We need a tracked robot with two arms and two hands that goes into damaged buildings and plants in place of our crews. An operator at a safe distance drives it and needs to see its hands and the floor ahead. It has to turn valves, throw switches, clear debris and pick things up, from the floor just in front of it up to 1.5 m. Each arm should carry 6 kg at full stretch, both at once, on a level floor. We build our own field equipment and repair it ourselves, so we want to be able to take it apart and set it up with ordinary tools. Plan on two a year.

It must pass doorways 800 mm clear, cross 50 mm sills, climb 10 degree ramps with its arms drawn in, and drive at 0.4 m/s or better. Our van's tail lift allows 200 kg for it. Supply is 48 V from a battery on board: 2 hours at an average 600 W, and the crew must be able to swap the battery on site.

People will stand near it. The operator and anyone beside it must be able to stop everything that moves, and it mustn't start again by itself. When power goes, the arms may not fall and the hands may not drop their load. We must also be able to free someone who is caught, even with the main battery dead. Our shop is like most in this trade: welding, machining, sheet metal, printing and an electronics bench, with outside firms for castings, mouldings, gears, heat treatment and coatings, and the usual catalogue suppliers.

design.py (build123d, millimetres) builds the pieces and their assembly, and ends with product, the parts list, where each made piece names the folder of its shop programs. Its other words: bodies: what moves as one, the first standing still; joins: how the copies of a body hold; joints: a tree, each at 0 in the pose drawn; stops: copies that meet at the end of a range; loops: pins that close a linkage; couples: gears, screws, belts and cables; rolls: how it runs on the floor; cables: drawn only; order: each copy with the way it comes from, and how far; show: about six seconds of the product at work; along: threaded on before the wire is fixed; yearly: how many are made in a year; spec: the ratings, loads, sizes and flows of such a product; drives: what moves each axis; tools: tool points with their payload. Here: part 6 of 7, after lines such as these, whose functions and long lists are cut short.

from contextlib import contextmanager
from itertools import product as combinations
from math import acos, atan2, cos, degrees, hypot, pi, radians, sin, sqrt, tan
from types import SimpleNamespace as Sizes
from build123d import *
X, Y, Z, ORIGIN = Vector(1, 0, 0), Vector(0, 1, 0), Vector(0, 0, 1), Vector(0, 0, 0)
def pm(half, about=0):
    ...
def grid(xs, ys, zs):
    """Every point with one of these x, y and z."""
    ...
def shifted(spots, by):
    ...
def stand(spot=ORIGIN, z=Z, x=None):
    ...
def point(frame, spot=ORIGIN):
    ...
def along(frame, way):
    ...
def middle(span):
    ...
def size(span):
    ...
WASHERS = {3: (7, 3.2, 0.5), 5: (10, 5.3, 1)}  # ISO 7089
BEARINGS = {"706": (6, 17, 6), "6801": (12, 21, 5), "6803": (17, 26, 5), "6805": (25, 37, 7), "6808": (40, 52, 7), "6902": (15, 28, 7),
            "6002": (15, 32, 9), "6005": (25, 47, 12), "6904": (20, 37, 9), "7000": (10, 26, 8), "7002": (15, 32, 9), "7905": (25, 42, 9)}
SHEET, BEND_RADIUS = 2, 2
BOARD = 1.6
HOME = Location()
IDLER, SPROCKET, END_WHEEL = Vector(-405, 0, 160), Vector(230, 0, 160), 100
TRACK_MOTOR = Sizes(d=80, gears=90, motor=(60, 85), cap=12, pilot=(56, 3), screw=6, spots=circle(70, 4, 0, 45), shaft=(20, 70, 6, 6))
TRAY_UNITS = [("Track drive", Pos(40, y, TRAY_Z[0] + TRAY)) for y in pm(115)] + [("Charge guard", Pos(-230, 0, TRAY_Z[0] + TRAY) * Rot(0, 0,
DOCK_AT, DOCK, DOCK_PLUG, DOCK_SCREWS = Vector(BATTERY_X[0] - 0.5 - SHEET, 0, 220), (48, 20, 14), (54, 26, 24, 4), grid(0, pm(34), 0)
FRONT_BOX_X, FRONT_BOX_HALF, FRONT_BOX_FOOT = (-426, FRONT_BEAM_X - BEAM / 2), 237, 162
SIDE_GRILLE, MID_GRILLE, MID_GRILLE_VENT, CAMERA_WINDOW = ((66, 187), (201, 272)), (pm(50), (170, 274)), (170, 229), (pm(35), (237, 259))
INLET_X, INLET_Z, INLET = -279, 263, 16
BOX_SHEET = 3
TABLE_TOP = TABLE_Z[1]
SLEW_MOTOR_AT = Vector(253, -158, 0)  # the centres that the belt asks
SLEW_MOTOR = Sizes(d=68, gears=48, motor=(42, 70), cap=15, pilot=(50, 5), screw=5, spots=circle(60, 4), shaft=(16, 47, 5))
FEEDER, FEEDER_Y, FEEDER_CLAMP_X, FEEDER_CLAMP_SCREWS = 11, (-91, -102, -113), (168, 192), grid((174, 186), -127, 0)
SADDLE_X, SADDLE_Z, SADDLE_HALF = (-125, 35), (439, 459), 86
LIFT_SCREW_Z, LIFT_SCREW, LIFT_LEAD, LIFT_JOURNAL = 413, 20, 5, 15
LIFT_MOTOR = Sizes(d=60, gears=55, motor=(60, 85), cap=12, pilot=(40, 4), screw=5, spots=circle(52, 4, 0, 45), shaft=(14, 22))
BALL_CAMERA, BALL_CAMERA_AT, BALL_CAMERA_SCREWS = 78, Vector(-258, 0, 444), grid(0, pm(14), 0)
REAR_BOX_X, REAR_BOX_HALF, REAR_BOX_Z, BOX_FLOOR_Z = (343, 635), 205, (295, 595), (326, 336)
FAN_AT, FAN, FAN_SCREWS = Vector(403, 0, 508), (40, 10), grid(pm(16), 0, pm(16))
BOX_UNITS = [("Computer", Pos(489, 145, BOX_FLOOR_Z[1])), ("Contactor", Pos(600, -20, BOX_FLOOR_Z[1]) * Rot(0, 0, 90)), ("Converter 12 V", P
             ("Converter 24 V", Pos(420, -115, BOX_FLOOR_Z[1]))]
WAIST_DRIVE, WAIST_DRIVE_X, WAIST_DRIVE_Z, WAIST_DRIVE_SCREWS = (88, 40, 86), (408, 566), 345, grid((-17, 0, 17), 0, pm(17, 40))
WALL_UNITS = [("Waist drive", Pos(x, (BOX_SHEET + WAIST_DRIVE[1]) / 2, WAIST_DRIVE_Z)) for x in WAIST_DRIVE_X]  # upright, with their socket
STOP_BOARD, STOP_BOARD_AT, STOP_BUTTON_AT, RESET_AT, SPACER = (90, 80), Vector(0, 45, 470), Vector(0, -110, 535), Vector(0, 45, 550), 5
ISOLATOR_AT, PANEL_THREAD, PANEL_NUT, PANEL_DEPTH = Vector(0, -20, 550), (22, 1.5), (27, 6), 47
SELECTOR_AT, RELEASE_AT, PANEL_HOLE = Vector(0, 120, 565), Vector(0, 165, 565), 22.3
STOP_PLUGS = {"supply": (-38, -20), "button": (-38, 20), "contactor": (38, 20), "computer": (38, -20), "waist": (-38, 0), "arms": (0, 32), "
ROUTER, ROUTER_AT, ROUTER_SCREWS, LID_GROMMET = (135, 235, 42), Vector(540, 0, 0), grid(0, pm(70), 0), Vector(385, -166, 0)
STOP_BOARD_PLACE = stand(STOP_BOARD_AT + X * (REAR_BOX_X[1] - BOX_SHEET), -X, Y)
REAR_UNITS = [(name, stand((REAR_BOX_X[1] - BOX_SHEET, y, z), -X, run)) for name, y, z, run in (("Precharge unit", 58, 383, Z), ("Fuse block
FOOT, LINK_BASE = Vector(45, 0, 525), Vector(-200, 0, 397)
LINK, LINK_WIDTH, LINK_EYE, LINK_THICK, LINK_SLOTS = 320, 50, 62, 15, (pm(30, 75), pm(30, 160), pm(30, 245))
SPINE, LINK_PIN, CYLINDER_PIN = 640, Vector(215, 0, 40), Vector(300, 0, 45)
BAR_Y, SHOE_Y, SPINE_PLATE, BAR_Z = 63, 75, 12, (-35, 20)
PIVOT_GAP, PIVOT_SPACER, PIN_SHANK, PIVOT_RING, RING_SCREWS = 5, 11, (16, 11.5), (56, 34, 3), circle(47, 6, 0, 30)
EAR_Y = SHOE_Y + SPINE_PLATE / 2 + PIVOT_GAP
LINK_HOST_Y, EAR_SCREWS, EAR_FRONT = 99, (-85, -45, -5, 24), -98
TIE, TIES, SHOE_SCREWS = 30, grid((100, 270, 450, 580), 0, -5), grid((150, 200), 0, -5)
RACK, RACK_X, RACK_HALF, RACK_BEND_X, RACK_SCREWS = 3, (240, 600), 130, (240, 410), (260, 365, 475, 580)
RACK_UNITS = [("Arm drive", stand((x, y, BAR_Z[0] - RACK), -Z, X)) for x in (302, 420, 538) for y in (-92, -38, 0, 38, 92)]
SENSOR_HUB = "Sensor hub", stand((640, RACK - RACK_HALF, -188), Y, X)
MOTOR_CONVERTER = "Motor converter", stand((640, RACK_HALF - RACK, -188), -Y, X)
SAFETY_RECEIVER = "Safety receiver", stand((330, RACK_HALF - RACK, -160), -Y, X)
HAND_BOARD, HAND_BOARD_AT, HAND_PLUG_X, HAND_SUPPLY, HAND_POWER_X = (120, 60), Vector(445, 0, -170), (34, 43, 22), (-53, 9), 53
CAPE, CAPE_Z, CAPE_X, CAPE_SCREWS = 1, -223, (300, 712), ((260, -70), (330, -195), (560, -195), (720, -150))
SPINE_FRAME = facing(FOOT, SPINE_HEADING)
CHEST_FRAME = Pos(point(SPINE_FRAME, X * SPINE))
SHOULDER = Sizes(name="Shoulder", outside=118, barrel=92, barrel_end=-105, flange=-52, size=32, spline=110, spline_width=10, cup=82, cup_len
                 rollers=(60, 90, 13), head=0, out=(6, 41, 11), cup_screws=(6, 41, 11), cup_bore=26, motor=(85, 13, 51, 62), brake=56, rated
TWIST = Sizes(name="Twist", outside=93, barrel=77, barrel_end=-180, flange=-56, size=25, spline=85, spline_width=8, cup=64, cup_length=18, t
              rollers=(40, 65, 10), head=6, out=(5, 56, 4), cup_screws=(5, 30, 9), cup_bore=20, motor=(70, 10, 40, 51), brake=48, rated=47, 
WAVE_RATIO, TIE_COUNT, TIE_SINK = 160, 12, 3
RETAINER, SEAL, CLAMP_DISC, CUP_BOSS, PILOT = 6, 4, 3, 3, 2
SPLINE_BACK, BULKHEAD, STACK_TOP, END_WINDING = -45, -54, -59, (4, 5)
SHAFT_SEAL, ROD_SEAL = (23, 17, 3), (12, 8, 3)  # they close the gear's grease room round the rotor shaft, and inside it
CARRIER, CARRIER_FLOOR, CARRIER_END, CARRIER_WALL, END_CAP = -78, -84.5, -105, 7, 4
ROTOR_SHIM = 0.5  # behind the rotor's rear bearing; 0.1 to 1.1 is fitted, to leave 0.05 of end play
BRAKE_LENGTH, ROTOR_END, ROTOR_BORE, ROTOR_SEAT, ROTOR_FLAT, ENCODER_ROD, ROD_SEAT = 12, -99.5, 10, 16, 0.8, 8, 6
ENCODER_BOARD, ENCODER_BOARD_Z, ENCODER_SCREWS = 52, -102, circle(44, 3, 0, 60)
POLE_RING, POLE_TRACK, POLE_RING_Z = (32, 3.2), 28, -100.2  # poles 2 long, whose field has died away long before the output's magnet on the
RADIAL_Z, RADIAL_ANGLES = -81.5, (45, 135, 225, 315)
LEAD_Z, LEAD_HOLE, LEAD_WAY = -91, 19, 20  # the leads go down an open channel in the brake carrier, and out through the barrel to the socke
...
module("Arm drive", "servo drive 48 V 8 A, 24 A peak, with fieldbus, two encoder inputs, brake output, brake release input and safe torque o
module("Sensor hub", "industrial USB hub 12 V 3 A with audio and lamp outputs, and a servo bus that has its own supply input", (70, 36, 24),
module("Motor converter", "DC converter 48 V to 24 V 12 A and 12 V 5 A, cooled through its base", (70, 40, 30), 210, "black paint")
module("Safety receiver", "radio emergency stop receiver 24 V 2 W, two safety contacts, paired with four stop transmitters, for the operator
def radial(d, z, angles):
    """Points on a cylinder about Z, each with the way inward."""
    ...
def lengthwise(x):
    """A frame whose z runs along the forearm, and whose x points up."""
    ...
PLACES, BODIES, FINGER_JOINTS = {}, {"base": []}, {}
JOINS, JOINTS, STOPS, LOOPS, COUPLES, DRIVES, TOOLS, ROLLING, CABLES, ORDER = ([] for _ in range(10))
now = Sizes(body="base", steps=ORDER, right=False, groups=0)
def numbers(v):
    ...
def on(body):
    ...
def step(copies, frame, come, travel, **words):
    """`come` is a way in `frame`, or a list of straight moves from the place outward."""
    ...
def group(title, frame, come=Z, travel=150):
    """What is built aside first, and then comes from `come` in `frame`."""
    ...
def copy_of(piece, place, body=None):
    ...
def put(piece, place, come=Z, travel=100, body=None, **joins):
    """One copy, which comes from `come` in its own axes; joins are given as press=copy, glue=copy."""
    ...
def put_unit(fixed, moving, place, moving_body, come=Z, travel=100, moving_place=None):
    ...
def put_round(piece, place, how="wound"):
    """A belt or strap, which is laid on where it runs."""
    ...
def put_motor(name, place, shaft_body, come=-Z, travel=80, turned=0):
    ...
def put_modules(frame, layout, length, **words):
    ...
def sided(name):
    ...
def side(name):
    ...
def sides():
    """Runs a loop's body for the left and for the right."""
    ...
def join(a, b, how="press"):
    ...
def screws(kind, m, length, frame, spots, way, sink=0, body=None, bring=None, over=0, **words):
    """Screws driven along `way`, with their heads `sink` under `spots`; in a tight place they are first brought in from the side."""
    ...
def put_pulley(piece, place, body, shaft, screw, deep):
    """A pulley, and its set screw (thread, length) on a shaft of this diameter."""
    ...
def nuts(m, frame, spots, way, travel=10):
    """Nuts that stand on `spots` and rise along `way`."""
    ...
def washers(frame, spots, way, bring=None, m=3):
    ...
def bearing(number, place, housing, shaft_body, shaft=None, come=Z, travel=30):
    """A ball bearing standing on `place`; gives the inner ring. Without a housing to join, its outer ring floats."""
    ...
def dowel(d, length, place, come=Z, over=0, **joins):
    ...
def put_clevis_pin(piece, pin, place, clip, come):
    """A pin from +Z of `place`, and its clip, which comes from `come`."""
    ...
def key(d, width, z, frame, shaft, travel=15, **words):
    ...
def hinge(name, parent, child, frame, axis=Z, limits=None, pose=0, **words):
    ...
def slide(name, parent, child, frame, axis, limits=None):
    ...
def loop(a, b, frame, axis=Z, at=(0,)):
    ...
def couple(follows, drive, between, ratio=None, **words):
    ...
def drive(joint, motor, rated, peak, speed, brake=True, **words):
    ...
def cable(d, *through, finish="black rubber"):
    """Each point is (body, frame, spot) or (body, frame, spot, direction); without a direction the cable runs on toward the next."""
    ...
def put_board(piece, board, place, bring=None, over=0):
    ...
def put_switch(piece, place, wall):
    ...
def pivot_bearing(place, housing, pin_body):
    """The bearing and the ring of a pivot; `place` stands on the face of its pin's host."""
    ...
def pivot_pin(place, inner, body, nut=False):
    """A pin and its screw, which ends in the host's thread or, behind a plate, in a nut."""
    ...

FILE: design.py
def build_spine():
    """The spine on its ears and links, with the tilt cylinder on its axle."""
    spine, shoes = SPINE_FRAME, []
    across = lambda spot, y=0: spine * stand(spot - Y * y, -Y, X)
    with on("spine"), group("spine", HOME, Z, 60):
        put("Spine bar", spine * Pos(0, -BAR_Y, 0))
        step([copy_of("Spine tie", across(spot, SPINE_PLATE / 2 - BAR_Y)) for spot in TIES], spine, Y, 20)
        put("Spine bar", spine * Pos(0, BAR_Y, 0), Y, 20)
        for right in sides():
            screws("Button", 8, 30, spine, shifted(TIES[2:], -Y * (BAR_Y + SPINE_PLATE / 2)), Y)
            shoes.append(put("Spine shoe", spine * Pos(0, -SHOE_Y, 0), -Y, 45))
            screws("Button", 8, 40, spine, shifted(TIES[:2], -Y * (SHOE_Y + SPINE_PLATE / 2)), Y)
            screws("Button", 8, 25, spine, shifted(SHOE_SCREWS, -Y * (SHOE_Y + SPINE_PLATE / 2)), Y)
            if not right:
                axle = put("Link axle", across(LINK_PIN), -Z, 45, press=shoes[0])
        join(axle, shoes[1])
        with on("tilt cylinder"):
            put_unit("Tilt cylinder", "Tilt cylinder rod", CYLINDER_FRAME, "tilt rod", X, 80, CYLINDER_FRAME * Pos(0, 0, CYLINDER_LENGTH))
        for _ in sides():
            step([copy_of("Cylinder sleeve", across(CYLINDER_PIN))], spine, Z, 50)
        put("Cylinder axle", across(CYLINDER_PIN, -SHOE_Y - SPINE_PLATE / 2), travel=170)
        for _ in sides():
            put("Shaft washer", across(CYLINDER_PIN, SHOE_Y + SPINE_PLATE / 2), travel=15)
            screws("Cap", 6, 12, across(CYLINDER_PIN, SHOE_Y + SPINE_PLATE / 2), Z * 3, -Z)
    for _ in sides():
        foot = stand(FOOT - Y * (SHOE_Y + SPINE_PLATE / 2), -Y, X)
        with on("carriage"):
            with group("ear", HOME, -Y, 20):
                inner = pivot_bearing(foot, put(sided("ear"), HOME), "spine")
            screws("Cap", 8, 20, HOME, grid(EAR_SCREWS, -EAR_Y - LINK_THICK, middle(SADDLE_Z)), Y, 8)
        pivot_pin(foot, inner, "spine", nut=True)
        reach = point(spine, LINK_PIN) - LINK_BASE
        ends = [stand(spot - Y * LINK_HOST_Y, -Y, reach) for spot in (LINK_BASE, LINK_BASE + reach)]
        with on(side("link")), group("link", HOME, -Y, 15):
            link = put("Lift link", ends[0] * Pos(0, 0, PIVOT_GAP))
            rings = [pivot_bearing(end, link, body) for end, body in zip(ends, ("turntable", "spine"))]
        pivot_pin(ends[0], rings[0], "turntable")
        pivot_pin(ends[1], rings[1], "spine")
        hinge(side("link"), "turntable", side("link"), ends[0] * Pos(0, 0, PIVOT_SPACER))
        loop(side("link"), "spine", ends[1] * Pos(0, 0, PIVOT_SPACER))
    hinge("spine foot", "carriage", "spine", spine, Y)


def build_rack():
    spine = SPINE_FRAME
    with on("spine"):
        with group("drive rack", spine, -Z, 30):
            put("Drive rack", spine)
            for _ in sides():
                put_board("Hand board", HAND_BOARD, spine * stand(HAND_BOARD_AT + Y * (RACK - RACK_HALF), Y, X), bring=Y * 100, over=10)
            put_modules(spine, [SENSOR_HUB, MOTOR_CONVERTER], 6, bring=Y * 60)
            put_modules(spine, RACK_UNITS, 6)
            put_modules(spine, [SAFETY_RECEIVER], 6, bring=-Y * 80)
        screws("Button", 5, 12, spine, grid(RACK_SCREWS, pm(BAR_Y), BAR_Z[0] - RACK), Z)


def build_cape():
    with on("spine"):
        put("Cape", SPINE_FRAME, -Z, 120)
        for _ in sides():
            spots = [Vector(x, -RACK_HALF - CAPE, z) for x, z in CAPE_SCREWS]
            washers(SPINE_FRAME, spots, -Y)
            screws("Button", 3, 5, SPINE_FRAME, shifted(spots, -Y * WASHERS[3][2]), Y)


def build_joint(j, joint, frame, out_frame, case, output, housing, barrel, cap, sense, housing_place=None):
    """One strain wave joint, without its tie screws. `sense` is 1 where the joint counts the output's turn on the case about +Z, else -1."""
    rotor_body, n = joint + " rotor", j.name
    with on(case):
        body = put(housing, housing_place or frame)
        outer, inner = put_unit(f"{n} rollers outer", f"{n} rollers inner", frame * Pos(0, 0, j.rollers_foot), output, travel=30)
        join(outer, body)
        retainer = put(f"{n} bearing retainer", frame, travel=20)
        put(f"{n} seal", frame * Pos(0, 0, j.rollers_top + RETAINER - SEAL), travel=15, press=retainer)
    with on(output):
        out = put(f"{n} output flange", out_frame, travel=40, press=inner)
        put(f"{n} clamp disc", out_frame, -Z, 30)
        flexspline = put(f"{n} flexspline", out_frame, -Z, 30)
        screws("Cap", j.cup_screw, 16, out_frame, shifted(j.cup_spots, Z * (j.cup_top - CUP_BOSS)), Z)
        rod = put("Encoder rod", out_frame, -Z, 60, press=out)
        put("Encoder magnet", out_frame * Pos(0, 0, ROTOR_END), -Z, 10, glue=rod)
    with on(case):
        put(f"{n} circular spline", frame, -Z, 80)
        with group("motor", frame, -Z, 90):
            shell = put(barrel, frame)
            front = bearing("6803", frame * Pos(0, 0, BULKHEAD), shell, rotor_body, come=-Z, travel=-j.barrel_end - 40)
            stator = put(f"{n} stator", frame, -Z, -j.barrel_end - 40, glue=shell)
            with on(rotor_body):
                with group("rotor", frame, -Z, -j.barrel_end - 25):
                    shaft = put(f"{n} rotor shaft", frame)
                    put("Rod seal", frame * Pos(0, 0, j.spline_top - 2 - ROD_SEAL[2]), travel=10, press=shaft)
                    rotor = put(f"{n} rotor", frame * Pos(0, 0, STACK_TOP - j.motor[1]), -Z, 50, glue=shaft)
                join(front, shaft)
                put("Shaft seal", frame * Pos(0, 0, SPLINE_BACK - 0.7 - SHAFT_SEAL[2]), travel=25, body=case, press=shell)
                wave = put(f"{n} wave generator", frame, travel=25, glue=shaft)
            with group("brake carrier", frame, -Z, -j.barrel_end - 70):
                carrier = put(f"{n} brake carrier", frame)
                put("Rotor shim", frame * Pos(0, 0, CARRIER - BEARINGS["6803"][2] - ROTOR_SHIM), travel=15)
                bearing("6803", frame * Pos(0, 0, CARRIER - BEARINGS["6803"][2]), carrier, rotor_body, shaft)
            for spot, way in radial(j.barrel, RADIAL_Z, RADIAL_ANGLES):
                screws("Countersunk", 3, 8, frame, spot, way)
            _, brake_disc = put_unit(f"{n} brake magnet", f"{n} brake disc", frame, rotor_body, -Z, -j.barrel_end - 75)
            join(brake_disc, shaft, "glue")
            screws("Cap", 2.5, 14, frame, shifted(j.brake_spots, Z * (CARRIER_FLOOR - BRAKE_LENGTH)), Z, 2.5)
            put("Encoder ring", frame * Pos(0, 0, POLE_RING_Z), -Z, -j.barrel_end - 90, rotor_body, glue=shaft)
            with group("end cap", frame, -Z, -j.barrel_end - 90):
                lid = put(cap, frame)
                put("Encoder board", frame * Pos(0, 0, ENCODER_BOARD_Z - BOARD), travel=10)
                screws("Cap", 2.5, 6, frame, shifted(ENCODER_SCREWS, Z * ENCODER_BOARD_Z), -Z)
            screws("Countersunk", 3, 10, frame, shifted(j.cap_spots, Z * (CARRIER_END - END_CAP)), Z)
    hinge(rotor_body, case, rotor_body, frame)
    couple(rotor_body, joint, (wave, flexspline), -sense * WAVE_RATIO, unit=True)
    drive(joint, (stator, rotor), j.rated, j.peak, j.speed)
    return body, lid


def plug_place(j, frame, way):
    """A joint's plug, whose cable leaves along `way`."""
    return frame * stand(j.socket.position + X * SOCKET.thick, X, way)


def close_joint(j, frame, case, length, way):
    """The tie screws, and the socket to which the joint's leads are soldered, with its plug."""
    with on(case):
        screws("Cap", j.tie, length, frame, shifted(j.ties, Z * (j.rollers_top + RETAINER)), -Z, TIE_SINK)
        with group("socket", frame, X, 20):
            put(f"{j.name} socket pod", frame)
            outlet = put("Joint socket", frame * j.socket, travel=30)
            put("Joint socket nut", frame * j.socket * Pos(0, 0, -POD.wall - SOCKET.nut), -Z, 25)
        screws("Cap", 3, 20, frame, grid(j.barrel / 2 + POD.seat, POD_SCREW_Y, LEAD_Z), -X)
        put("Joint plug", plug_place(j, frame, way), travel=12, snap=outlet)


def build_chest():
    chest, under = CHEST_FRAME, CHEST_Z[0] - CHEST_FLOOR
    pivot, rings = chest * stand(-Y * (BAR_Y + SPINE_PLATE / 2), -Y, X), []
    with on("chest"):
        with group("chest", chest, Z, 70):
            for right in sides():
                swing, yoke = chest * stand(SWING_AT - Y * SWING_FACE, -Y, X), arm_frames().yoke
                with group("chest side", chest, -Y, 90):
                    plate, _ = build_joint(SHOULDER, side("shoulder swing"), swing, yoke * YOKE_OUTPUT, "chest", side("yoke"), sided("chest side"), "Swing motor housing", "Swing end cap", -1, chest)
                    close_joint(SHOULDER, swing, "chest", 45, PLUG_WAY["swing"])
                    rings.append(pivot_bearing(pivot, plate, "spine"))
                    if not right:
                        step([copy_of("Chest tie", chest * stand(spot - Y * CHEST_SIDE_Y[0], Y, X)) for spot in CHEST_TIES], chest, Y, 20)
                screws("Cap", 6, 35, chest, shifted(CHEST_TIES, -Y * CHEST_SIDE_Y[1]), Y, 7)
            with group("chest floor", chest, -Z, 30):
                put("Chest floor", chest)
                put("Cylinder fork", chest, -Z, 20)
                screws("Cap", 6, 20, chest, shifted(FORK_SCREWS, Z * CHEST_Z[0]), -Z)
                step([copy_of("Range sensor", chest * Pos(at)) for at in RANGE_SENSOR_AT], chest, -Z, 20)
                screws("Countersunk", 3, 12, chest, [at + spot + Z * CHEST_FLOOR for at in RANGE_SENSOR_AT for spot in FITTING_SCREWS], -Z)
            screws("Cap", 5, 16, chest, grid(FLOOR_SCREW_X, pm(CHEST_SCREW_Y), under), Z)
        for right in sides():
            pivot_pin(pivot, rings[right], "spine", nut=True)
        put_clevis_pin("Tilt pin", TILT_PIN, chest * stand(FORK_PIN, -Y, X), "Circlip", -Z)
        with group("chest top", chest, Z, 60):
            put("Chest top", chest)
            put_switch("Stop button", chest * Pos(CHEST_STOP_AT), CHEST_TOP)
            build_head()
        screws("Button", 5, 14, chest, grid(TOP_SCREW_X, pm(CHEST_SCREW_Y), NECK_AT.Z), -Z)
        face = chest * Pos(CHEST_X[0] - CHEST_FRONT, 0, 0)
        with group("chest front", chest, -X, 80):
            put("Chest front", chest)
            for at in SPEAKER_AT:
                put("Speaker", face * stand(at, -X, Z), travel=25)
                screws("Button", 2.5, 8, face * stand(at, -X, Z), shifted(SPEAKER_SCREWS, Z * 3), -Z)
            for piece, z in (("Lamp", LAMP_Z), ("Chest camera", CHEST_CAMERA_Z)):
                put(piece, face * stand(Z * z, -X, Z), travel=15)
                screws("Button", 3, 12, face, shifted(FITTING_SCREWS, Vector(CHEST_FRONT, 0, z)), -X)
        screws("Cap", 4, 10, face, FRONT_SCREWS, X, 4.4)
    hinge("chest tilt", "spine", "chest", chest, -Y, (-10, 30))
    hinge("cylinder pin", "chest", "tilt cylinder", CYLINDER_FRAME, Y)
    slide("cylinder stroke", "tilt cylinder", "tilt rod", CYLINDER_FRAME * Pos(0, 0, CYLINDER_CASE), Z)
    loop("tilt rod", "spine", Pos(CYLINDER_FOOT), Y)
    drive("chest tilt", ("Tilt cylinder-1", "Tilt cylinder rod-1"), 300, 400, 15)


def build_head():
    neck = CHEST_FRAME * Pos(NECK_AT)
    ears, pan_place = neck * Pos(0, 0, EAR_Z), CHEST_FRAME * PAN_SERVO
    pan = put_unit("Head servo", "Head servo horn", pan_place, "neck", -Z, 20)
    screws("Countersunk", 2.5, 10, pan_place, shifted(SERVO_SCREWS, Z * CHEST_TOP), -Z)
    housing = put("Neck housing", neck, travel=15)
    screws("Cap", 3, 25, neck, shifted(NECK_SCREWS, Z * NECK[1]), -Z)
    inner = bearing("6805", neck * Pos(0, 0, NECK[1] - BEARINGS["6805"][2]), housing, "neck")
    with on("neck"):
        put("Neck shaft", neck, travel=35, press=inner)
        put("Head post", neck, travel=20)
        screws("Cap", 2.5, 35, neck, shifted(HORN_SCREWS, Z * (NECK_TOP + 5)), -Z, 2.5)
        tilt = put_unit("Head servo", "Head servo horn", ears * stand(Y * SERVO[2] / 2, Y, -Z), "head", -X, 30)
        for _ in sides():
            screws("Button", 2.5, 8, ears, grid(pm(11), -POST_HALF, -SERVO_SCREWS[-1].X), Y)
        put("Shell plate", neck, travel=30)
        screws("Button", 3, 12, neck, shifted(SHELL_PLATE_SCREWS, Z * SHELL_PLATE_Z[1]), -Z)
    with on("head"):
        with group("camera", ears, Z, 80):
            put("Camera cradle", ears)
            put("Face", ears, -X, 30)
            screws("Button", 3, 20, ears, shifted(FACE_SCREWS, Z * (FACE_Z[1] - 2)), Z)
            nuts(3, ears, shifted(FACE_SCREWS, Z * (CRADLE_Z + SHEET)), Z)
            put("Stereo camera", ears, travel=20)
            screws("Button", 3, 6, ears, shifted(STEREO_SCREWS, Z * CRADLE_Z), Z)
            put("Hood", ears, travel=45)
            for _ in sides():
                screws("Button", 3, 6, ears, [HOOD_SCREW + (x, -STEREO_HALF - 2, 0) for x in pm(12)], Y)
        for _ in sides():
            screws("Button", 2.5, 6, ears, [Vector(p.X, -SERVO[2] / 2 - HORN[1] - SHEET, p.Y) for p in HORN_SCREWS], Y)
    with on("neck"):
        for _ in sides():
            put(sided("head shell"), neck, -Y, 70)
            screws("Button", 3, 8, neck, shifted(SHELL_SCREWS, Z * (SHELL_PLATE_Z[1] + 4)), -Z)
    hinge("head pan", "chest", "neck", neck * Pos(0, 0, NECK[1] - 3), Z, pm(90))
    hinge("head tilt", "neck", "head", ears, -Y, (-35, 41))
    drive("head pan", pan, 2, 4, 90, False)
    drive("head tilt", tilt, 3, 4, 90, False)


def arm_frames():
    pose, f = POSE[now.right], Sizes()
    f.yoke = CHEST_FRAME * Pos(SWING_AT - Y * SHOULDER_Y) * Rot(0, pose.swing, 0)
    f.shoulder = f.yoke * Rot(-pose.spread, 0, 0)
    f.spread = f.shoulder * SPREAD_CASE
    f.twist = f.shoulder * Rot(0, 0, pose.twist) * Pos(0, 0, TWIST_FACE)
    f.elbow = f.twist * Pos(-ELBOW_AHEAD, 0, -UPPER_ARM - TWIST_FACE)
    f.hub = f.elbow * Rot(0, pose.elbow, 0) * stand(ORIGIN, -X, -Z)
    f.forearm = f.hub * Rot(pose.roll, 0, 0)
    f.wrist = f.forearm * Pos(FOREARM, 0, 0)
    f.cross = f.wrist * Rot(0, -pose.pitch, 0)
    f.hand = f.cross * Rot(0, 0, pose.yaw)
    return f


def build_arm():
    pose, f = POSE[now.right], arm_frames()
    yoke, shoulder, upper = side("yoke"), side("shoulder"), side("upper arm")
    neck_face, lug_y = f.shoulder * Pos(0, 0, TWIST_FACE), YOKE_Y - YOKE_BASE / 2
    with on(yoke):
        yoke_base = put("Yoke base", f.yoke, -Y, 30)
        screws("Cap", 6, 16, f.yoke * YOKE_OUTPUT, shifted(SHOULDER.out_spots, Z * YOKE_BASE), -Z, YOKE_RECESS[1])
        with group("arm", f.yoke, -Y, 40):
            build_joint(TWIST, side("arm twist"), f.twist, neck_face, upper, shoulder, "Twist gear housing", "Upper arm tube", "Twist end cap", -1)
            close_joint(TWIST, f.twist, upper, 40, PLUG_WAY["twist"])
            put("Arm neck", f.shoulder, travel=20, body=shoulder)
            screws("Button", 5, 16, neck_face, shifted(TWIST.out_spots, Z * NECK_FLANGE), -Z, body=shoulder)
            with group("shoulder", f.shoulder, X, 90):
                _, stub = build_joint(SHOULDER, side("shoulder spread"), f.spread, f.yoke * SPREAD_OUTPUT, shoulder, yoke, "Spread gear housing", "Shoulder drum", "Spread end cap", 1)
            close_joint(SHOULDER, f.spread, shoulder, 55, PLUG_WAY["spread"])
            rear_lug = put("Rear lug", f.yoke, X, 20)
            screws("Cap", 6, 20, f.yoke * SPREAD_OUTPUT, shifted(SHOULDER.out_spots, Z * REAR_LUG), -Z)
            with on(upper):
                with group("elbow", f.elbow, -Z, 40):
                    build_elbow(pose, f)
                for spot, way in radial(TWIST.barrel, TUBE_SCREW_Z, TUBE_SCREW_ANGLES):
                    screws("Countersunk", 4, 10, f.twist, spot, way)
                put(sided("elbow cover"), f.elbow, -Y, 45)
                screws("Button", 3, 8, f.elbow, grid(WORM_AT.X + WORM_HOUSING / 2 + 2.5, WORM_AT.Y - 13, ELBOW_COVER_SCREW_Z), -X)
        for spot in grid(SPREAD_FACE + REAR_LUG - LUG_DOWEL[1], lug_y, LUG_DOWEL_Z):
            join(dowel(*LUG_DOWEL, f.yoke * stand(spot, X, Y), [Z * (LUG_DOWEL[1] + 10), -X * 160], press=yoke_base), rear_lug)
        screws("Cap", 6, 25, f.yoke, grid(SPREAD_FACE + REAR_LUG, lug_y, REAR_LUG_SCREW_Z), -X, bring=-Y * 160, over=7)
        front = f.yoke * stand(X * FRONT_LUG_X[0], -X, Y)
        lug_copy = put("Front lug", f.yoke, -X, 25)
        screws("Cap", 6, 20, f.yoke, grid(FRONT_LUG_X[0], lug_y, FRONT_LUG_SCREW_Z), X)
        bearing("6803", front * Pos(0, 0, -BEARINGS["6803"][2]), lug_copy, shoulder, stub, travel=15)
        put("Lug cover", front, travel=15)
        screws("Cap", 4, 12, front, shifted(LUG_COVER_SCREWS, Z * LUG_COVER), -Z)
    hinge(side("shoulder swing"), "chest", yoke, f.yoke * YOKE_OUTPUT * Pos(0, 0, -14), -Z, (-90, 180), pose.swing)
    hinge(side("shoulder spread"), yoke, shoulder, f.yoke * Pos(SPREAD_FACE - 14, 0, 0), -X, (-5, 165), pose.spread)
    hinge(side("arm twist"), shoulder, upper, neck_face * Pos(0, 0, -19), Z, pm(100), pose.twist)

def build_elbow(pose, f):
    upper, hub_body, worm_body, motor_body = side("upper arm"), side("elbow hub"), side("worm"), side("elbow motor")
    elbow, shaft_place, (low, high) = f.elbow, f.hub * stand(ORIGIN, Y, X), ELBOW_PLATE_Z
    hand = -1 if now.right else 1  # both worms are right-handed
    worm_angle = hand * (180 + WORM_TEETH * (90 + pose.elbow))
    worm_axis = elbow * Pos(WORM_AT)
    worm_place, motor_place = worm_axis * Rot(0, 0, worm_angle), elbow * Pos(ELBOW_MOTOR_AT + Z * CASE_Z[0])
    case = put(sided("gear case"), elbow)
    top_ring = bearing("7000", worm_axis * Pos(0, 0, CASE_Z[0]), case, worm_body, come=-Z)
    with group("worm", elbow, -Z, 40):
        foot, foot_seat = put("Worm foot", worm_axis), worm_axis * Pos(0, 0, WORM_FOOT_Z[1] - BEARINGS["7000"][2])
        put("Worm shim", foot_seat * Pos(0, 0, -WORM_SHIM), travel=20)
        foot_ring = bearing("7000", foot_seat, foot, worm_body)
        put("Worm housing", worm_axis, travel=20)
        screws("Cap", 4, 20, worm_axis, shifted(WORM_SCREWS, Z * WORM_FOOT_Z[0]), Z)
        worm = put("Worm", worm_place, travel=120, body=worm_body, press=foot_ring)
    join(top_ring, worm)
    screws("Cap", 4, 14, worm_axis, shifted(WORM_SCREWS, Z * CASE_FLOOR), -Z, 4.4)
    motor_angle = meshing(worm_angle, SPUR_TEETH[0], SPUR_LINE, SPUR_TEETH[1])
    motor = put_motor("Elbow motor", motor_place, motor_body, travel=30, turned=motor_angle)
    screws("Countersunk", 3, 14, motor_place, shifted(ELBOW_MOTOR.spots, Z * (CASE_FLOOR - CASE_Z[0])), -Z)
    key(SPUR_BORE, SPUR_KEY, SPUR_KEY_Z, worm_place, worm, 6, body=worm_body)
    driven = put("Worm spur gear", worm_place, travel=20, body=worm_body, press=worm)
    driving = put("Motor spur gear", elbow * Pos(ELBOW_MOTOR_AT) * Rot(0, 0, motor_angle), travel=20, body=motor_body, press=motor[1])
    for spot in CASE_DOWELS:
        dowel(*CASE_DOWEL, elbow * Pos(spot - Z * CASE_DOWEL[1] / 2), press=case)
    plate, cheeks = put(sided("elbow plate"), elbow, travel=15), []
    screws("Button", 5, 20, elbow, CASE_SCREWS, -Z)
    with group("forearm", elbow, -X, 90):
        shaft = put("Elbow shaft", shaft_place, body=hub_body)
        holder = put("Magnet holder", shaft_place * Pos(0, 0, -CHEEK_Y[1]), -Z, 10, hub_body, glue=shaft)
        put("Encoder magnet", shaft_place * Pos(0, 0, -CHEEK_Y[1]), -Z, 10, hub_body, glue=holder)
        for turned in (180, 0):
            cheek = elbow * Rot(0, 0, turned)
            with group("cheek", elbow, -Y, 85):
                cheeks.append(put("Elbow cheek", cheek))
                bearing("6005", cheek * stand(-Y * CHEEK_Y[0], -Y, X), cheeks[-1], hub_body, shaft, -Z)
            if turned:
                with on(hub_body):
                    for angle in KEY_SIDES:
                        key(ELBOW_SHAFT, ELBOW_KEY, ELBOW_KEYS[0], shaft_place * Rot(0, 0, angle), shaft)
                    put("Elbow hub", shaft_place, travel=70)
        encoder = elbow * stand(Y * CHEEK_Y[1], Y, X)
        put("Elbow encoder", encoder, travel=15)
        screws("Button", 2.5, 8, encoder, shifted(ELBOW_ENCODER_SCREWS, Z * 2), -Z)
        with on(hub_body):
            put("Wheel spacer", shaft_place, travel=40)
            for angle in KEY_SIDES:
                key(ELBOW_SHAFT, ELBOW_KEY, ELBOW_KEYS[1], shaft_place * Rot(0, 0, angle), shaft)
            wheel = put("Worm wheel", shaft_place * Pos(0, 0, WHEEL_Y), travel=35)
            put("Shaft washer", shaft_place * Pos(0, 0, WHEEL_END), travel=15)
            screws("Button", 6, 16, shaft_place, Z * (WHEEL_END + 3), -Z)
        build_forearm(pose, f)
    for spot, cheek in zip(grid(0, pm(-middle(CHEEK_Y)), low - 10), cheeks):
        join(dowel(*CHEEK_DOWEL, elbow * Pos(spot), over=4, press=plate), cheek)
    screws("Cap", 5, 20, elbow, grid(CHEEK_SCREW_X, pm(CHEEK_SCREW_Y), 2 * high - low), -Z, 14)
    hinge(side("elbow"), upper, hub_body, elbow, Y, (0, 135), pose.elbow)
    hinge(worm_body, upper, worm_body, worm_axis)
    hinge(motor_body, upper, motor_body, motor_place)
    couple(worm_body, side("elbow"), (worm, wheel), hand * WORM_TEETH)
    couple(motor_body, worm_body, (driving, driven), -SPUR_TEETH[0] / SPUR_TEETH[1])
    drive(side("elbow"), motor, 80, 100, 60)


def build_forearm(pose, f):
    hub_body, body, arm = side("elbow hub"), side("forearm"), f.forearm
    spindle_place, axis, (_, _, wide) = f.hub * lengthwise(0), arm * lengthwise(0), BEARINGS["7905"]
    with on(hub_body):
        spindle = put("Roll spindle", spindle_place, travel=20)
        screws("Cap", 4, 14, spindle_place, shifted(SPINDLE_SCREWS, Z * SPINDLE_X[1]), -Z)
    units = [wrist_drive(f, way) for way in (1, -1)]
    with on(body):
        with group("forearm root", axis, Z, 40):
            root = put("Forearm root", axis)
            bearing("7905", axis * Pos(0, 0, ROOT_X[0]), root, hub_body, spindle, -Z)
            put("Roll spacer", spindle_place * Pos(0, 0, ROOT_X[0] + wide), travel=25, body=hub_body)
            bearing("7905", axis * Pos(0, 0, ROOT_X[1] - wide), root, hub_body, spindle)
        put("Roll disc", spindle_place * Pos(0, 0, ROOT_X[1]), travel=10, body=hub_body)
        screws("Button", 2.5, 8, spindle_place, shifted(ROLL_DISC_SCREWS, Z * (ROOT_X[1] + 2)), -Z, body=hub_body)
        with group("crossbar", axis, Z, 40):
            crossbar = put("Crossbar", arm)
            motor = put_motor("Roll motor", arm * stand(X * CROSSBAR_X[1], -X, Z), hub_body, travel=45, turned=pose.roll)
            screws("Countersunk", 3, 14, axis, shifted(ROLL_MOTOR.spots, Z * (CROSSBAR_X[0] + 5)), Z)
            for u in units:
                put("Wrist shim", u.axis * Pos(0, 0, CROSSBAR_X[1] - BEARINGS["706"][2] - WRIST_SHIM), travel=15)
                u.rings = [bearing("706", u.axis * Pos(0, 0, CROSSBAR_X[1] - BEARINGS["706"][2]), crossbar, u.name + " screw")]
        screws("Cap", 4, 22, axis, shifted(ROOT_SCREWS, Z * CROSSBAR_X[1]), -Z)
        with group("top bar", axis, Z, 140):
            put("Top bar", arm)
            for u in units:
                build_slider(arm, u)
        bar = put("Bottom bar", arm, -Z, 15)
        with group("end plate", axis, Z, 110):
            plate = put("End plate", arm)
            put("Wrist bracket", f.wrist, X, 15)
            screws("Cap", 4, 18, arm, shifted(BRACKET_SCREWS, X * END_PLATE_X[0]), X)
            for u in units:
                u.rings.append(bearing("706", u.axis * Pos(0, 0, END_PLATE_X[0]), plate, u.name + " screw", come=-Z))
                u.motor = put_motor("Wrist motor", u.motor_axis * Pos(0, 0, END_PLATE_X[0]), u.name + " motor", travel=35)
                washers(u.motor_axis, shifted(WRIST_MOTOR.spots, Z * END_PLATE_X[1]), Z)
                screws("Cap", 3, 18, u.motor_axis, shifted(WRIST_MOTOR.spots, Z * (END_PLATE_X[1] + WASHERS[3][2])), -Z)
        screws("Cap", 5, 20, arm, shifted(BAR_SCREWS, Z * (ROOT / 2 + TOP_BAR)), -Z, TOP_BAR_SINK)
        screws("Cap", 5, 12, arm, shifted(BAR_SCREWS, -Z * (ROOT / 2 + BOTTOM_BAR)), Z)
        for u in units:
            for ring in u.rings:
                join(ring, u.screw)
            pulleys = [put_pulley("Wrist pulley", place * Pos(0, 0, WRIST_BELT_X), u.name + part, 6, (3, 4), 7) for place, part in ((u.motor_axis, " motor"), (u.axis * Rot(0, 0, 180), " screw"))]
            belt = put_round("Wrist belt", u.motor_axis * Pos(0, 0, WRIST_BELT_X))
            hinge(u.name + " screw", body, u.name + " screw", u.axis * Pos(0, 0, END_PLATE_X[0]))
            hinge(u.name + " motor", body, u.name + " motor", u.motor_axis * Pos(0, 0, END_PLATE_X[0]))
            couple(u.name + " screw", u.name + " slider", (u.screw, u.nut), (1 if now.right else -1) * 360 / WRIST_LEAD, unit=True)
            couple(u.name + " motor", u.name + " screw", pulleys, belt=belt)
        build_wrist(pose, f, units)
        join(put_round("Cable tie", arm * Pos(TRUNK_TIE_X, 0, 0), "tied"), bar, "tie")
    hinge(side("forearm roll"), hub_body, body, f.hub * Pos(middle(ROOT_X), 0, 0), X, pm(90), pose.roll)
    drive(side("forearm roll"), motor, 12, 24, 60)


def wrist_drive(f, way):
    u = Sizes(way=way, name=side("outer wrist" if way > 0 else "inner wrist"), axis=f.forearm * Pos(0, way * WRIST_SCREW_Y, 0) * lengthwise(0))
    u.motor_axis = u.axis * Pos(WRIST_MOTOR_Z, 0, 0)
    pin = point(f.forearm.inverse() * f.hand, (0, way * ROD_Y, ROD_PIN_Z))
    ball = Vector(pin.X - sqrt(PUSH_ROD ** 2 - (pin.Y - way * ROD_Y) ** 2 - (pin.Z - BALL_Z) ** 2), way * ROD_Y, BALL_Z)
    u.x, run, up = ball.X - BALL_AHEAD - SLIDER_HEAD / 2, along(f.forearm, pin - ball), along(f.hand, Z)
    u.socket, u.rod = f.forearm * stand(ball, X, Z), stand(point(f.forearm, ball), run, up.cross(run))
    u.swivel = stand(point(f.hand, Y * way * ROD_Y), up, up.cross(run))
    return u


def build_slider(arm, u):
    body, outward = u.name + " slider", Y * u.way
    rail = arm * stand(outward * BAR_WIDTH / 2 + Vector(WRIST_RAIL_X, 0, WRIST_RAIL_Z), outward, X)
    place = arm * Pos(u.x, 0, 0) * Rot(0, 0, 90 - 90 * u.way)
    _, runner = put_unit("Wrist rail", "Wrist runner", rail, body, travel=15, moving_place=rail * Pos(u.x - WRIST_RAIL_X, 0, 0))
    for holes, away in ((WRIST_RAIL_SCREWS[:3], 35), (WRIST_RAIL_SCREWS[3:], -35)):
        screws("Cap", 3, 8, rail, grid(holes, 0, WRIST_GUIDE.rail[2]), -Z, WRIST_GUIDE.sink, aside={runner: numbers(along(arm, X * (WRIST_RAIL_X + away - u.x)))})
    with on(body):
        with group("slider", place, Y, 20):
            put("Slider", place)
            screws("Button", 4, 6, place, SLIDER_SCREW, -Z)
            nut = u.axis * Pos(0, 0, u.x - SLIDER / 2)
            u.nut, u.screw = put_unit("Wrist nut", "Wrist screw", nut, u.name + " screw", -Z, 130, u.axis)
            screws("Button", 3, 10, nut, grid(pm(WRIST_NUT_SCREW), 0, -WRIST_NUT[3]), Z)
            put_unit("Ball socket", "Ball stud", u.socket, u.name + " rod", travel=15, moving_place=u.rod)
        screws("Cap", 3, 10, place, [Vector(p.X, SLIDER_Y[0] + SLIDER_WALL, WRIST_RAIL_Z + p.Y) for p in runner_screws(WRIST_GUIDE, 0)], -Y)
    slide(body, side("forearm"), body, arm * Pos(u.x, 0, 0) * Pos(outward * BAR_WIDTH / 2 + Z * WRIST_RAIL_Z), X)


def build_wrist(pose, f, units):
    forearm, cross_body, palm = side("forearm"), side("wrist cross"), side("palm")
    bracket, seat_z = f"Wrist bracket-{1 + now.right}", GIMBAL[1] - BEARINGS["6801"][2]

    def trunnion(place, housing):
        inner = bearing("6801", place * Pos(0, 0, seat_z), housing, cross_body, travel=12)
        join(put("Trunnion", place, travel=25, body=cross_body, press=cross), inner)

    cross = put("Wrist cross", f.cross, X, 40, cross_body)
    for way in (Y, -Y):
        trunnion(f.wrist * stand(ORIGIN, way, X), bracket)
    with on(palm):
        with group("hand", f.hand, X, 50):
            yaw_block = put("Yaw block", f.hand)
            put("Force sensor", f.hand * lengthwise(YAW_WEB_X[1]), travel=15)
            screws("Countersunk", 4, 14, f.hand, shifted(SENSOR_SCREWS, X * YAW_WEB_X[0]), X)
            build_hand(f.hand)
        trunnion(f.hand * stand(ORIGIN, -Z, X), yaw_block)
        with group("tee", f.hand, Z, 40):
            tee = put("Wrist tee", f.hand)
            for y, (z, way) in combinations(pm(ROD_Y), zip(TEE_BOSS_Z, (-Z, Z))):
                put("Swivel bush", f.hand * stand((0, y, z), way, X), travel=12, press=tee)
        screws("Cap", 3, 12, f.hand, shifted(TEE_SCREWS, Z * GIMBAL[1]), -Z)
        trunnion(f.hand, tee)
    for u in units:
        rod, swivel, pin = u.name + " rod", u.name + " swivel", u.rod * Pos(0, 0, PUSH_ROD)
        with on(swivel):
            with group("swivel", u.swivel, Z, 35):
                post = put("Swivel", u.swivel)
                put("Pin bush", u.swivel * stand((-PIN_BUSH[2] / 2, 0, ROD_PIN_Z), X, Z), travel=15, press=post)
            put("Swivel washer", u.swivel * Pos(0, 0, SWIVEL_Z[0] - SWIVEL_WASHER[2]), -Z, 10)
            screws("Button", 5, 8, u.swivel, Z * (SWIVEL_Z[0] - SWIVEL_WASHER[2]), Z)
        with on(rod), group("push rod", u.rod, [Z * 8.5, Y * 30]):
            put("Push rod", u.rod)
            put("Rod fork", pin, travel=15)
        with on(rod):
            put_clevis_pin("Rod pin", ROD_PIN, pin * stand(ORIGIN, X * u.way, -Y), "E-clip", -X)
        JOINTS.append({"name": u.name + " ball", "type": "ball", "on": u.name + " slider", "moves": rod, "at": numbers(u.rod.position), "axis": numbers(along(u.rod, Z))})
        hinge(swivel, palm, swivel, u.swivel * Pos(0, 0, middle(TEE_BOSS_Z)))
        loop(rod, swivel, pin, X, pm(SWIVEL[0] / 2))
    held = dict.fromkeys(["slew", "lift", "chest tilt", *map(side, ("shoulder swing", "shoulder spread", "arm twist", "elbow", "forearm roll", "wrist pitch"))], 0)
    hinge(side("wrist pitch"), forearm, cross_body, f.wrist, -Y, pm(35), pose.pitch)
    hinge(side("wrist yaw"), cross_body, palm, f.cross, Z, pm(35), pose.yaw, after=held)
    for u, name, other, rated in zip(units, ("wrist pitch", "wrist yaw"), ("wrist yaw", "wrist pitch"), (18, 20)):
        drive(side(name), u.motor, rated, 2 * rated, 60, **{"with": side(other)})


def finger_joint(joint, place, parent_body, parent, piece, then=None):
    """The motor and worm in the parent link, and the next link with its wheel. `then` builds on that link."""
    worm_body, worm_place = joint + " worm", place * stand(Y * FINGER_WORM_Y, X, Y)
    motor_place = worm_place * Pos(0, 0, FINGER_MOTOR_X)
    with on(parent_body):
        for turned in (0, 180):
            put("Worm bush", worm_place * Rot(turned, 0, 0) * Pos(0, 0, -WORM_POCKET[0]), [Z * 4, X * 12], press=parent)
        worm = put("Finger worm", worm_place, X, 12, worm_body)
        motor = put_motor("Finger motor", motor_place, worm_body, travel=100)
        join(motor[0], parent, "glue")
    with on(joint), group("finger link", place, -Y, 20):
        link = put(piece, place)
        if then:
            then(link)
        else:
            put("Touch pad", place, -Y, 10, glue=link)
        wheel = put("Finger wheel", place, -X, 20)
        join(dowel(DRIVE_PIN, TONGUE, place * Pos(DRIVE_PIN_X, 0, -TONGUE / 2), press=link), wheel)
    dowel(FINGER_PIN, FINGER_WIDTH, place * Pos(0, 0, -FINGER_WIDTH / 2), body=parent_body, press=parent)
    hinge(joint, parent_body, joint, place, -Z, (0, 90))
    hinge(worm_body, parent_body, worm_body, motor_place)
    couple(worm_body, joint, (worm, wheel), -FINGER_TEETH if now.right else FINGER_TEETH, unit=True)
    drive(joint, motor, 2, 3, 30, False)
    FINGER_JOINTS[joint] = parent_body, place


def build_finger(name, place, base_body, tip):
    with on(base_body):
        knuckle = put("Knuckle", place)
    finger_joint(name + " base", place, base_body, knuckle, "Finger link", lambda link: finger_joint(name + " tip", place * Pos(PROXIMAL, 0, 0), name + " base", link, tip))


def build_hand(hand):
    palm, swing = side("palm"), hand * THUMB_SWING
    put("Palm plate", hand, X, 15)
    screws("Countersunk", 4, 12, hand, shifted(SENSOR_SCREWS, X * PALM_X[1]), -X)

    def thumb(_):
        place = swing * THUMB_KNUCKLE
        with group("thumb", place, Y, 15):
            build_finger(side("thumb"), place, side("thumb swing"), "Black fingertip")
        screws("Countersunk", 3, 12, place, grid(KNUCKLE_SCREW_X, FINGER_PAD - CARRIER_THICK, 0), Y)

    with group("fingers", hand, X, 20):
        put("Palm block", hand)
        for k, z in enumerate(FINGER_Z):
            place = hand * Pos(KNUCKLE_AT + Z * z)
            with group("finger", place, Y, 35):
                build_finger(side(f"finger {k + 1}"), place, palm, "Black fingertip" if k == 1 else "Fingertip")
        screws("Countersunk", 3, 14, hand, grid([KNUCKLE_AT.X + x for x in KNUCKLE_SCREW_X], PALM_WALL_Y[0], FINGER_Z), Y)
        put("Hand back", hand, Y, 40)
        for way in (Z, -Z):
            screws("Button", 3, 8, hand, shifted(KNUCKLE_CROSS, KNUCKLE_AT + way * (HAND_BACK_HALF + SHEET)), -way)
    screws("Cap", 3, 12, hand, shifted(PALM_SCREWS, X * PALM_X[0]), X)
    pad = put("Palm pad", hand, -Z, 90)
    screws("Cap", 3, 12, hand, shifted(PAD_SCREWS, Y * (PALM_WALL_Y[0] - 61)), Y, 55)
    with group("thumb swing", hand, Z, 50):
        finger_joint(side("thumb swing"), swing, palm, put("Knuckle", swing), "Thumb carrier", thumb)
    screws("Cap", 3, 14, swing, shifted(KNUCKLE_CROSS, -Z * (FINGER_WIDTH / 2 + size(PALM_X))), Z)
    TOOLS.append({"on": pad, "at": numbers(point(hand, (165, 0, 0))), "payload_kg": 6})


# ======================================================================== Harness
def through(body, frame, *spots):
    return [(body, frame, Vector(spot)) for spot in spots]


def beside(path, by):
    return [(body, Pos(by) * frame, *rest) for body, frame, *rest in path]


def socket(body, frame, unit, x=0, out=True):
    """Where a cable leaves (or enters) the row of sockets of a unit (name, place)."""
    return body, frame * unit[1], Vector(x, 0, MODULES[unit[0]][2]), Z if out else -Z

def lay_base_cables():
    base, table = (lambda *spots: through("base", HOME, *spots)), (lambda *spots: through("turntable", HOME, *spots))
    (computer, contactor, supply_12, supply_24), guard, wall = BOX_UNITS, TRAY_UNITS[2], Pos(0, BOX_SHEET / 2 - REAR_BOX_HALF, 0)
    box = lambda unit, x=0, out=False: socket("turntable", HOME, unit, x, out)
    battery = lambda y: ("base", HOME, DOCK_AT + (-DOCK_PLUG[2], y, 0), -X)
    bore = lambda y, lane: [("base", HOME, Vector(-8, y, 275), Z), ("turntable", HOME, Vector(-8, y, 338), Z), ("turntable", HOME, Vector(32, y, 376), X), *(("turntable", HOME, Vector(x, lane, 377), X) for x in (150, 320, 480))]
    stop = lambda plug, out=True: ("turntable", STOP_BOARD_PLACE, Vector(*STOP_PLUGS[plug], SPACER + BOARD + 8), Z if out else -Z)
    waist = lambda k, x, out=False: socket("turntable", wall, WALL_UNITS[k], x, out)
    switch = lambda at: ("turntable", HOME, at + X * (REAR_BOX_X[1] - PANEL_DEPTH), X)
    terminal = lambda at: ("turntable", HOME, at + (REAR_BOX_X[1] - 35, 0, -10), -Z)
    precharge, fuses, reserve = REAR_UNITS
    cable(MAIN_CORE, battery(0), *base((150, -4, 224), (36, -4.5, 230)), *bore(-4.5, -18), *table((528, -18, 392), (540, -18, 450), (546, -18, 515)), switch(ISOLATOR_AT), finish=RED)
    cable(MAIN_CORE, terminal(ISOLATOR_AT), box(contactor), finish=RED)
    cable(MAIN_CORE, battery(12), *base((150, 6, 224), (36, 4.5, 230)), *bore(4.5, -9), *table((526, -4, 394), (544, 2, 440), (572, 2, 466), (597, 2, 440)), box(contactor, 22))
    for y, lane, unit in ((-14, -29, TRAY_UNITS[0]), (14, 29, TRAY_UNITS[1])):
        cable(8, socket("base", HOME, unit, -40), *base((-2, 6 * y, 226), (-8, 2.6 * y, 226)), *bore(y, lane), *table((532, y - 20, 394), (548, y - 20, 438), (575, y - 20, 462), (597, y - 20, 438)), box(contactor, y))
        cable(9, socket("base", HOME, unit, 40), *base((110, 7.5 * y, 230), (195, 6 * y, 224)), ("base", HOME, Vector(SPROCKET.X, 6 * y, SPROCKET.Z + TRACK_MOTOR.motor[0] / 2), -Z))
    cable(4, ("base", HOME, Vector(FRONT_BOX_X[0] + 25, 0, middle(CAMERA_WINDOW[1])), X), *base((-300, 0, 244), (-160, 0, 230), (-55, 0, 224)), ("base", HOME, Vector(-21, 0, 245), Z), *table((-20, 0, 345), (10, 8, 386), (150, 14, 378), (300, 16, 378),
          (345, 50, 405), (385, 75, 520), (410, 120, 560)), box(computer, -70))
    cable(7, battery(-16), *base((150, -35, 228), (-60, -60, 222), (-170, -35, 226), (-207, -25, 232)), socket("base", HOME, guard, -25, False))
    cable(7, ("base", HOME, Vector(INLET_X, 14 - FRONT_BOX_HALF, INLET_Z), Y), *base((-275, -120, 263), (-245, 5, 246)), socket("base", HOME, guard, 25, False))
    cable(8, ("base", HOME, Vector(INLET_X, -55 - FRONT_BOX_HALF, INLET_Z), -Y), *base((-277, -350, 255), (-270, -410, 180), (-262, -440, 60), (-250, -510, 5), (-220, -640, 5)))

    for x, unit, lane in ((-24, supply_12, -75), (-10, supply_24, -85)):
        cable(6, box(contactor, x, True), *table((585, -55, 450 - x), (unit[1].position.X + 25, lane - 15, 490)), box(unit, 25))
    for k, x in enumerate((-17, -5)):
        cable(8, box(contactor, x, True), *table((580, -70, 500 + x), (WAIST_DRIVE_X[k] - 10 - 8 * k, 8 * k - 140, 515 - 15 * k), (WAIST_DRIVE_X[k] - 28, -176, 478)), waist(k, -28))
    cable(8, waist(0, -12, True), *table((392, -172, 500)), ("turntable", HOME, LID_GROMMET + (-3.5, 0, 596), Z), *table((348, -166, 628), (312, -166, 595), (315, -166, 510)),
          ("turntable", HOME, SLEW_MOTOR_AT + (SLEW_MOTOR.motor[0] / 2, 0, 455), -X), finish=CREAM)
    cable(8, waist(1, -12, True), *table((540, -165, 478), (495, -115, 492), (470, -40, 485)), ("turntable", HOME, Vector(460, 0, LIFT_SCREW_Z + LIFT_MOTOR.motor[0] / 2), -Z))
    cable(8, box(supply_24, 0, True), *table((445, -108, 500), (520, -92, 474)), box(fuses, 30))
    cable(7, box(supply_12, -20, True), *table((548, -126, 452)), box(fuses, -30))
    cable(5, box(fuses, 22, True), *table((545, -72, 490), (485, 20, 560), (470, 110, 568)), box(computer, -20))
    cable(BUS, box(computer, 60, True), *table((555, 60, 572), (552, -90, 505), (580, -172, 475)), waist(1, 16))
    cable(BUS, waist(1, 4, True), *table((545, -188, 470), (460, -188, 470)), waist(0, 28))
    cable(BUS, waist(0, 12, True), *table((440, -160, 478), (490, -75, 480), (520, -10, 455), (518, 3, 400)), *[(*p[:3], -p[3]) for p in bore(9, 3)[:1:-1]], ("turntable", HOME, Vector(-18, 8, 342), -Z),
          ("base", HOME, Vector(-19, 8, 262), -Z), *base((-5, -20, 222), (22, -85, 230)), socket("base", HOME, TRAY_UNITS[0], -10, False))
    cable(BUS, socket("base", HOME, TRAY_UNITS[0], 10), *base((54, -85, 230), (62, 0, 212), (54, 85, 230)), socket("base", HOME, TRAY_UNITS[1], 10, False))
    cable(4, box(fuses, 14, True), *table((572, -70, 468), (578, 10, 488)), stop("supply", False))
    cable(4, stop("button"), *table((580, 0, 465), (562, -60, 500), (562, -100, 528)), switch(STOP_BUTTON_AT))
    cable(4, stop("reset"), *table((585, 45, 506), (566, 45, 532)), switch(RESET_AT))
    cable(4, stop("contactor"), *table((586, 80, 438), (574, 66, 410)), box(precharge, 15))
    cable(4, box(precharge, 5, True), *table((570, 46, 402), (578, 24, 434)), box(contactor, 26))  # coil and mirror contact
    cable(7, box(precharge, -10, True), *table((562, 52, 396), (566, 22, 444), (590, 2, 446)), box(contactor, 18))  # across the main contact
    cable(4, stop("computer"), *table((590, 82, 498), (578, 84, 534), (574, 116, 552)), box(computer, 85))
    cable(4, stop("waist"), *table((588, -5, 482), (584, -100, 496), (590, -162, 476)), waist(1, 28))
    cable(3, box(fuses, -2, True), *table((556, -118, 484), (540, -152, 508)), box(reserve, -18))
    cable(4, box(reserve, 18, True), *table((535, -130, 572), (535, 20, 580), (545, 145, 574)), switch(RELEASE_AT))
    cable(4, terminal(RELEASE_AT), *table((600, 142, 538)), terminal(SELECTOR_AT)[:3] + (Z,))
    selector = [switch(SELECTOR_AT)[:3] + (-X,), *table((552, 95, 562), (530, 0, 545))]
    cable(BUS, *selector, *table((528, -110, 528), (552, -170, 486)), waist(1, -2))  # brake release of waist and tracks
    cable(3, box(fuses, -22, True), *table((555, -134, 468), (500, -150, 490), (445, -185, 500)), ("turntable", wall, FAN_AT + (FAN[0] / 2, 7, 0), -X))
    for d, start, y, finish in ((4, [box(fuses, -16, True), *table((550, -124, 474), (490, -135, 510), (410, -168, 545))], -3, "black rubber"), (5, [box(computer, 30, True), *table((490, 60, 572), (410, -120, 555))], 3, CREAM)):
        cable(d, *start, ("turntable", HOME, LID_GROMMET + (3, y, 596), Z), *table((408, -140 + 2 * y, 620), (425, -60 + 4 * y, 601), (440, 4 * y - 12, 604)),
              ("turntable", Pos(ROUTER_AT), Vector(-ROUTER[0] / 2, 3 * y, REAR_BOX_Z[1] + SHEET + 0.45 * ROUTER[2]), X), finish=finish)
    cable(4, ("turntable", HOME, BALL_CAMERA_AT - Z * BALL_CAMERA / 2, -Z), *table((-245, -20, 374), (-215, -70, 362), (-175, -108, 368), (-125, -100, 386), (-70, -86, 392), (120, -85, 392), (295, -85, 400), (350, -50, 460), (395, 50, 535)), box(computer, -55))

    rack, spine = (lambda unit, x, out=False: socket("spine", SPINE_FRAME, unit, x, out)), (lambda *spots: through("spine", SPINE_FRAME, *spots))
    for k in range(3):  # one feeder for each row of drives, looped on from drive to drive
        row, lane, shift = RACK_UNITS[5 * k:5 * k + 5], -46 - 13 * k, Vector(13 * k - 13, -4 * k, 0)
        climb = spine((175, 14 * k - 80, -95), (235, 14 * k - 85, -125 - 6 * k), *([(300, 14 * k - 85, -170 - 8 * k)] * (k > 0)), (row[0][1].position.X - 52, -88 + 4 * k, -160))
        cable(FEEDER, box(contactor, 8 * k - 8, True), *table((592, lane + 12, 442), (562, lane, 452), (530, lane, 405), (480, lane, 386), (365, lane, 386), (300, FEEDER_Y[k] + 2 + 2 * k, 378)),
              ("turntable", HOME, Vector(middle(FEEDER_CLAMP_X), FEEDER_Y[k], TABLE_TOP + FEEDER / 2), -X), *table((120, -90 - 7 * k, 377 + 5 * k), (70, -91 - 9 * k, 378 + 4 * k)),
              *beside(table((-15, -116, 380), (-58, -120, 420)) + through("carriage", HOME, (-48, -122, 480), (10, -122, 538), (80, -118, 595)) + through("spine", HOME, (122, -85, 690)), shift), *climb[:-1 if k == 0 else None], rack(row[0], -30))
        for (a, b), pole in combinations(zip(row, row[1:]), (0, 5)):
            cable(LOOP_CORE, rack(a, pole - 20, True), *spine((a[1].position + b[1].position) / 2 + (pole - 26, 0, -106)), rack(b, pole - 32), finish="black rubber" if pole else RED)
    chain = [*RACK_UNITS[:5], *RACK_UNITS[9:4:-1], *RACK_UNITS[10:]]
    for a, b in zip(chain, chain[1:]):
        cable(BUS, rack(a, 10, True), *spine((a[1].position + b[1].position) / 2 + (5, 0, -110)), rack(b, 0))
    converter = lambda x, out=True: socket("spine", SPINE_FRAME, MOTOR_CONVERTER, x, out)
    cable(6, rack(RACK_UNITS[14], -18, True), *spine((535, 80, -160), (590, 62, -186)), converter(-24, False))
    entry = lambda y: spine((178, y, -100), (245, y, -140), (320, y, -195))
    cream = table((420, 40, 545), (370, -45, 470), (290, -96, 402), (160, -104, 394), (50, -128, 395), (-8, -138, 430)) + through("carriage", HOME, (-5, -142, 505), (70, -138, 582)) + through("spine", HOME, (125, -118, 635), (165, -50, 700))
    cable(6, box(computer, -40, True), *cream, *entry(-30), *spine((560, -50, -198)), socket("spine", SPINE_FRAME, SENSOR_HUB, -24, False), finish=CREAM)
    cable(BUS, box(computer, -30, True), *beside(cream, Vector(9, 0, 3)), *entry(-18)[:2], *spine((285, -60, -165)), rack(RACK_UNITS[0], 0), finish=CREAM)
    hang = table((330, -104, 440), (230, -93, 408), (130, -98, 405), (85, -112, 425)) + through("carriage", HOME, (118, -116, 490), (119, -116, 585)) + through("spine", HOME, (110, -105, 690))
    board = lambda y, z, out=False: ("spine", SPINE_FRAME, HAND_BOARD_AT + (HAND_SUPPLY[0], y * (RACK_HALF - RACK - SPACER - BOARD - 8), z * HAND_SUPPLY[1]), Y * y * (-1 if out else 1))
    power = lambda y, z, out=False: ("spine", SPINE_FRAME, board(y, 0)[2] + (HAND_POWER_X - HAND_SUPPLY[0], 0, z), board(y, 0, out)[3])
    cable(5, box(fuses, 6, True), *table((530, -100, 476), (440, -106, 494), (365, -108, 485)), *hang, *entry(-100), board(-1, 1.4))
    cable(4, box(computer, -48, True), *table((415, 30, 548), (372, -70, 488)), *beside(hang, Vector(-7, 0, -7)), *entry(-92), board(-1, 0.6))  # CAN
    cable(5, board(-1, -1, True), *spine((392, 0, -185)), board(1, -1))
    cable(4, stop("arms"), *table((575, 20, 445), (520, -45, 482), (380, -92, 492)), *beside(hang, Vector(18, 0, 18)), *entry(-70)[:2], *spine((292, -82, -160)), rack(RACK_UNITS[0], 17))  # torque enable
    cable(6, *beside(selector, Z * -3), *table((470, -60, 520), (385, -84, 500)), *beside(hang, Vector(26, 0, 26)), *entry(-62)[:2], *spine((290, -74, -166)), rack(RACK_UNITS[0], -8))  # brake release of chest and arms
    receiver = lambda x, out=False: socket("spine", SPINE_FRAME, SAFETY_RECEIVER, x, out)
    cable(5, terminal(STOP_BUTTON_AT), *table((575, -106, 502), (480, -96, 514), (372, -102, 506)), *beside(hang, Vector(4, 7, 4)), *entry(-10)[:2], *spine((298, 45, -162)), receiver(-16))
    cable(4, board(1, 1, True), *spine((376, 78, -161)), receiver(16))
    cable(5, receiver(0, True), *spine((365, 62, -176), (520, 52, -172), (640, 46, -140)), *through("chest", CHEST_FRAME, (48, 46, 58), (16, 50, 50)), ("chest", CHEST_FRAME, CHEST_STOP_AT - Z * PANEL_DEPTH, Z))
    cable(6, converter(-8), *spine((600, 48, -198), (520, 70, -185)), power(1, -4))
    cable(6, power(1, 4, True), *spine((500, 0, -192)), power(-1, -4))
    cable(5, converter(12), *spine((650, 0, -198)), socket("spine", SPINE_FRAME, SENSOR_HUB, -20, False))
    cable(6, box(fuses, -9, True), *table((545, -110, 480), (470, -100, 505), (365, -98, 500)), *beside(hang, Vector(10, 0, 10)), *entry(-42), *spine((550, -62, -204)), socket("spine", SPINE_FRAME, SENSOR_HUB, -16, False))


def lay_chest_cables():
    chest, spine = (lambda *spots: through("chest", CHEST_FRAME, *spots)), (lambda *spots: through("spine", SPINE_FRAME, *spots))
    hub = lambda x: socket("spine", SPINE_FRAME, SENSOR_HUB, x)
    end = lambda spot, way: ("chest", CHEST_FRAME, Vector(spot), way)
    neck, back = CHEST_FRAME * Pos(NECK_AT), CHEST_X[0] - CHEST_FRONT
    bight = lambda x, reach, y: [hub(x), *spine((658 + x, reach - 48, -188), (664 + x, reach - 11, -178), (668 + x, reach, -150), (674 + x, reach - 14, -120), (700 + x, (reach + 2 * y) / 3 - 8, -104))]
    over = lambda x, y: bight(x, CHEST_BIGHT + max(y, 0), y) + chest((25, y, 162), (-25, y, 145), (-55, y, 112), (-100, y, 98))
    cable(4, *over(0, -18), *chest((-128, -14, 86), (-142, -6, 69)), end((CHEST_X[0], 0, LAMP_Z + 1), -X - Z / 4), end((back, 0, LAMP_Z), -X))
    cable(4, *over(4, -25), *chest((-133, -25, 81), (-146, -25, 50), (-145, -12, 20)), end((CHEST_X[0], -1, CHEST_CAMERA_Z + 1), -X - Z / 4 + Y / 4), end((back, 0, CHEST_CAMERA_Z), -X))
    cable(3, *over(8, -4), end((NECK_AT.X + SERVO[1] / 2, -4, 98), -X))
    for at in SPEAKER_AT:
        cable(3, *over(12 + at.Y / 25, 0.65 * at.Y), end(at + X * (back + 13), -X))
    for at in RANGE_SENSOR_AT:
        cable(4, hub(-6 + at.Y / 21), *spine((650, at.Y - 10, -130)), *chest((10, at.Y, 10), (-40, at.Y, -30), (-110, at.Y, -40)), end(at + (RANGE_SENSOR[0] / 2, 0, -19), -X))
    rise = lambda x, y: bight(x, HEAD_BIGHT, y) + chest((30, y, 172), (-25, y, 152)) + through("neck", neck, (76, y, 40), (72, y, 64))
    cable(5, *rise(20, -6), *through("neck", neck, (57, -6, 98)), ("head", neck * Pos(0, 0, EAR_Z), Vector(STEREO_X[1], -6, 26), Z / 4 - X))
    cable(3, *rise(25, 8), *through("neck", neck, (50, 8, 84)), ("neck", neck, Vector(SERVO[1] / 2, 8, 88), -X))
    cable(MOTOR_CABLE, socket("spine", SPINE_FRAME, RACK_UNITS[12], 25), *spine((595, 0, -145), (625, 0, -90), (622, 0, 5)), ("tilt cylinder", CYLINDER_FRAME, Vector(-28, 0, 66), X))


def joint_leads(j, body, frame, way):
    """The leads from a joint's socket to its stator, brake and encoder board; gives the place where their cable enters the plug."""
    back, winding = j.socket.position.X - SOCKET.length, Vector(j.motor[0] / 2 - 6, 0, STACK_TOP - j.motor[1] - END_WINDING[1])
    at = lambda spot, heads: (body, frame, Vector(spot), heads)
    for d, y in ((1.6, -4), (1.6, -2), (1.6, 0), (2.2, 3)):  # three phases of 0.75 mm2, and the five Hall wires in their sleeve
        cable(d, at((back, y, LEAD_Z + 1), -X), at((back - 5.5, y, LEAD_Z + 8), Z), at(winding + Y * y, Z))
    cable(1.5, at((back, 3, LEAD_Z - 3), -X), at((j.brake / 2, 3, LEAD_Z - 3), -X))
    cable(2.5, at((back, -2, LEAD_Z - 5), -X), at((ENCODER_BOARD / 2 - 3, -2, ENCODER_BOARD_Z + 1.5), -X - Z / 2))
    return body, plug_place(j, frame, way), Vector(JOINT_PLUG.arm, 0, JOINT_PLUG.rise), -X
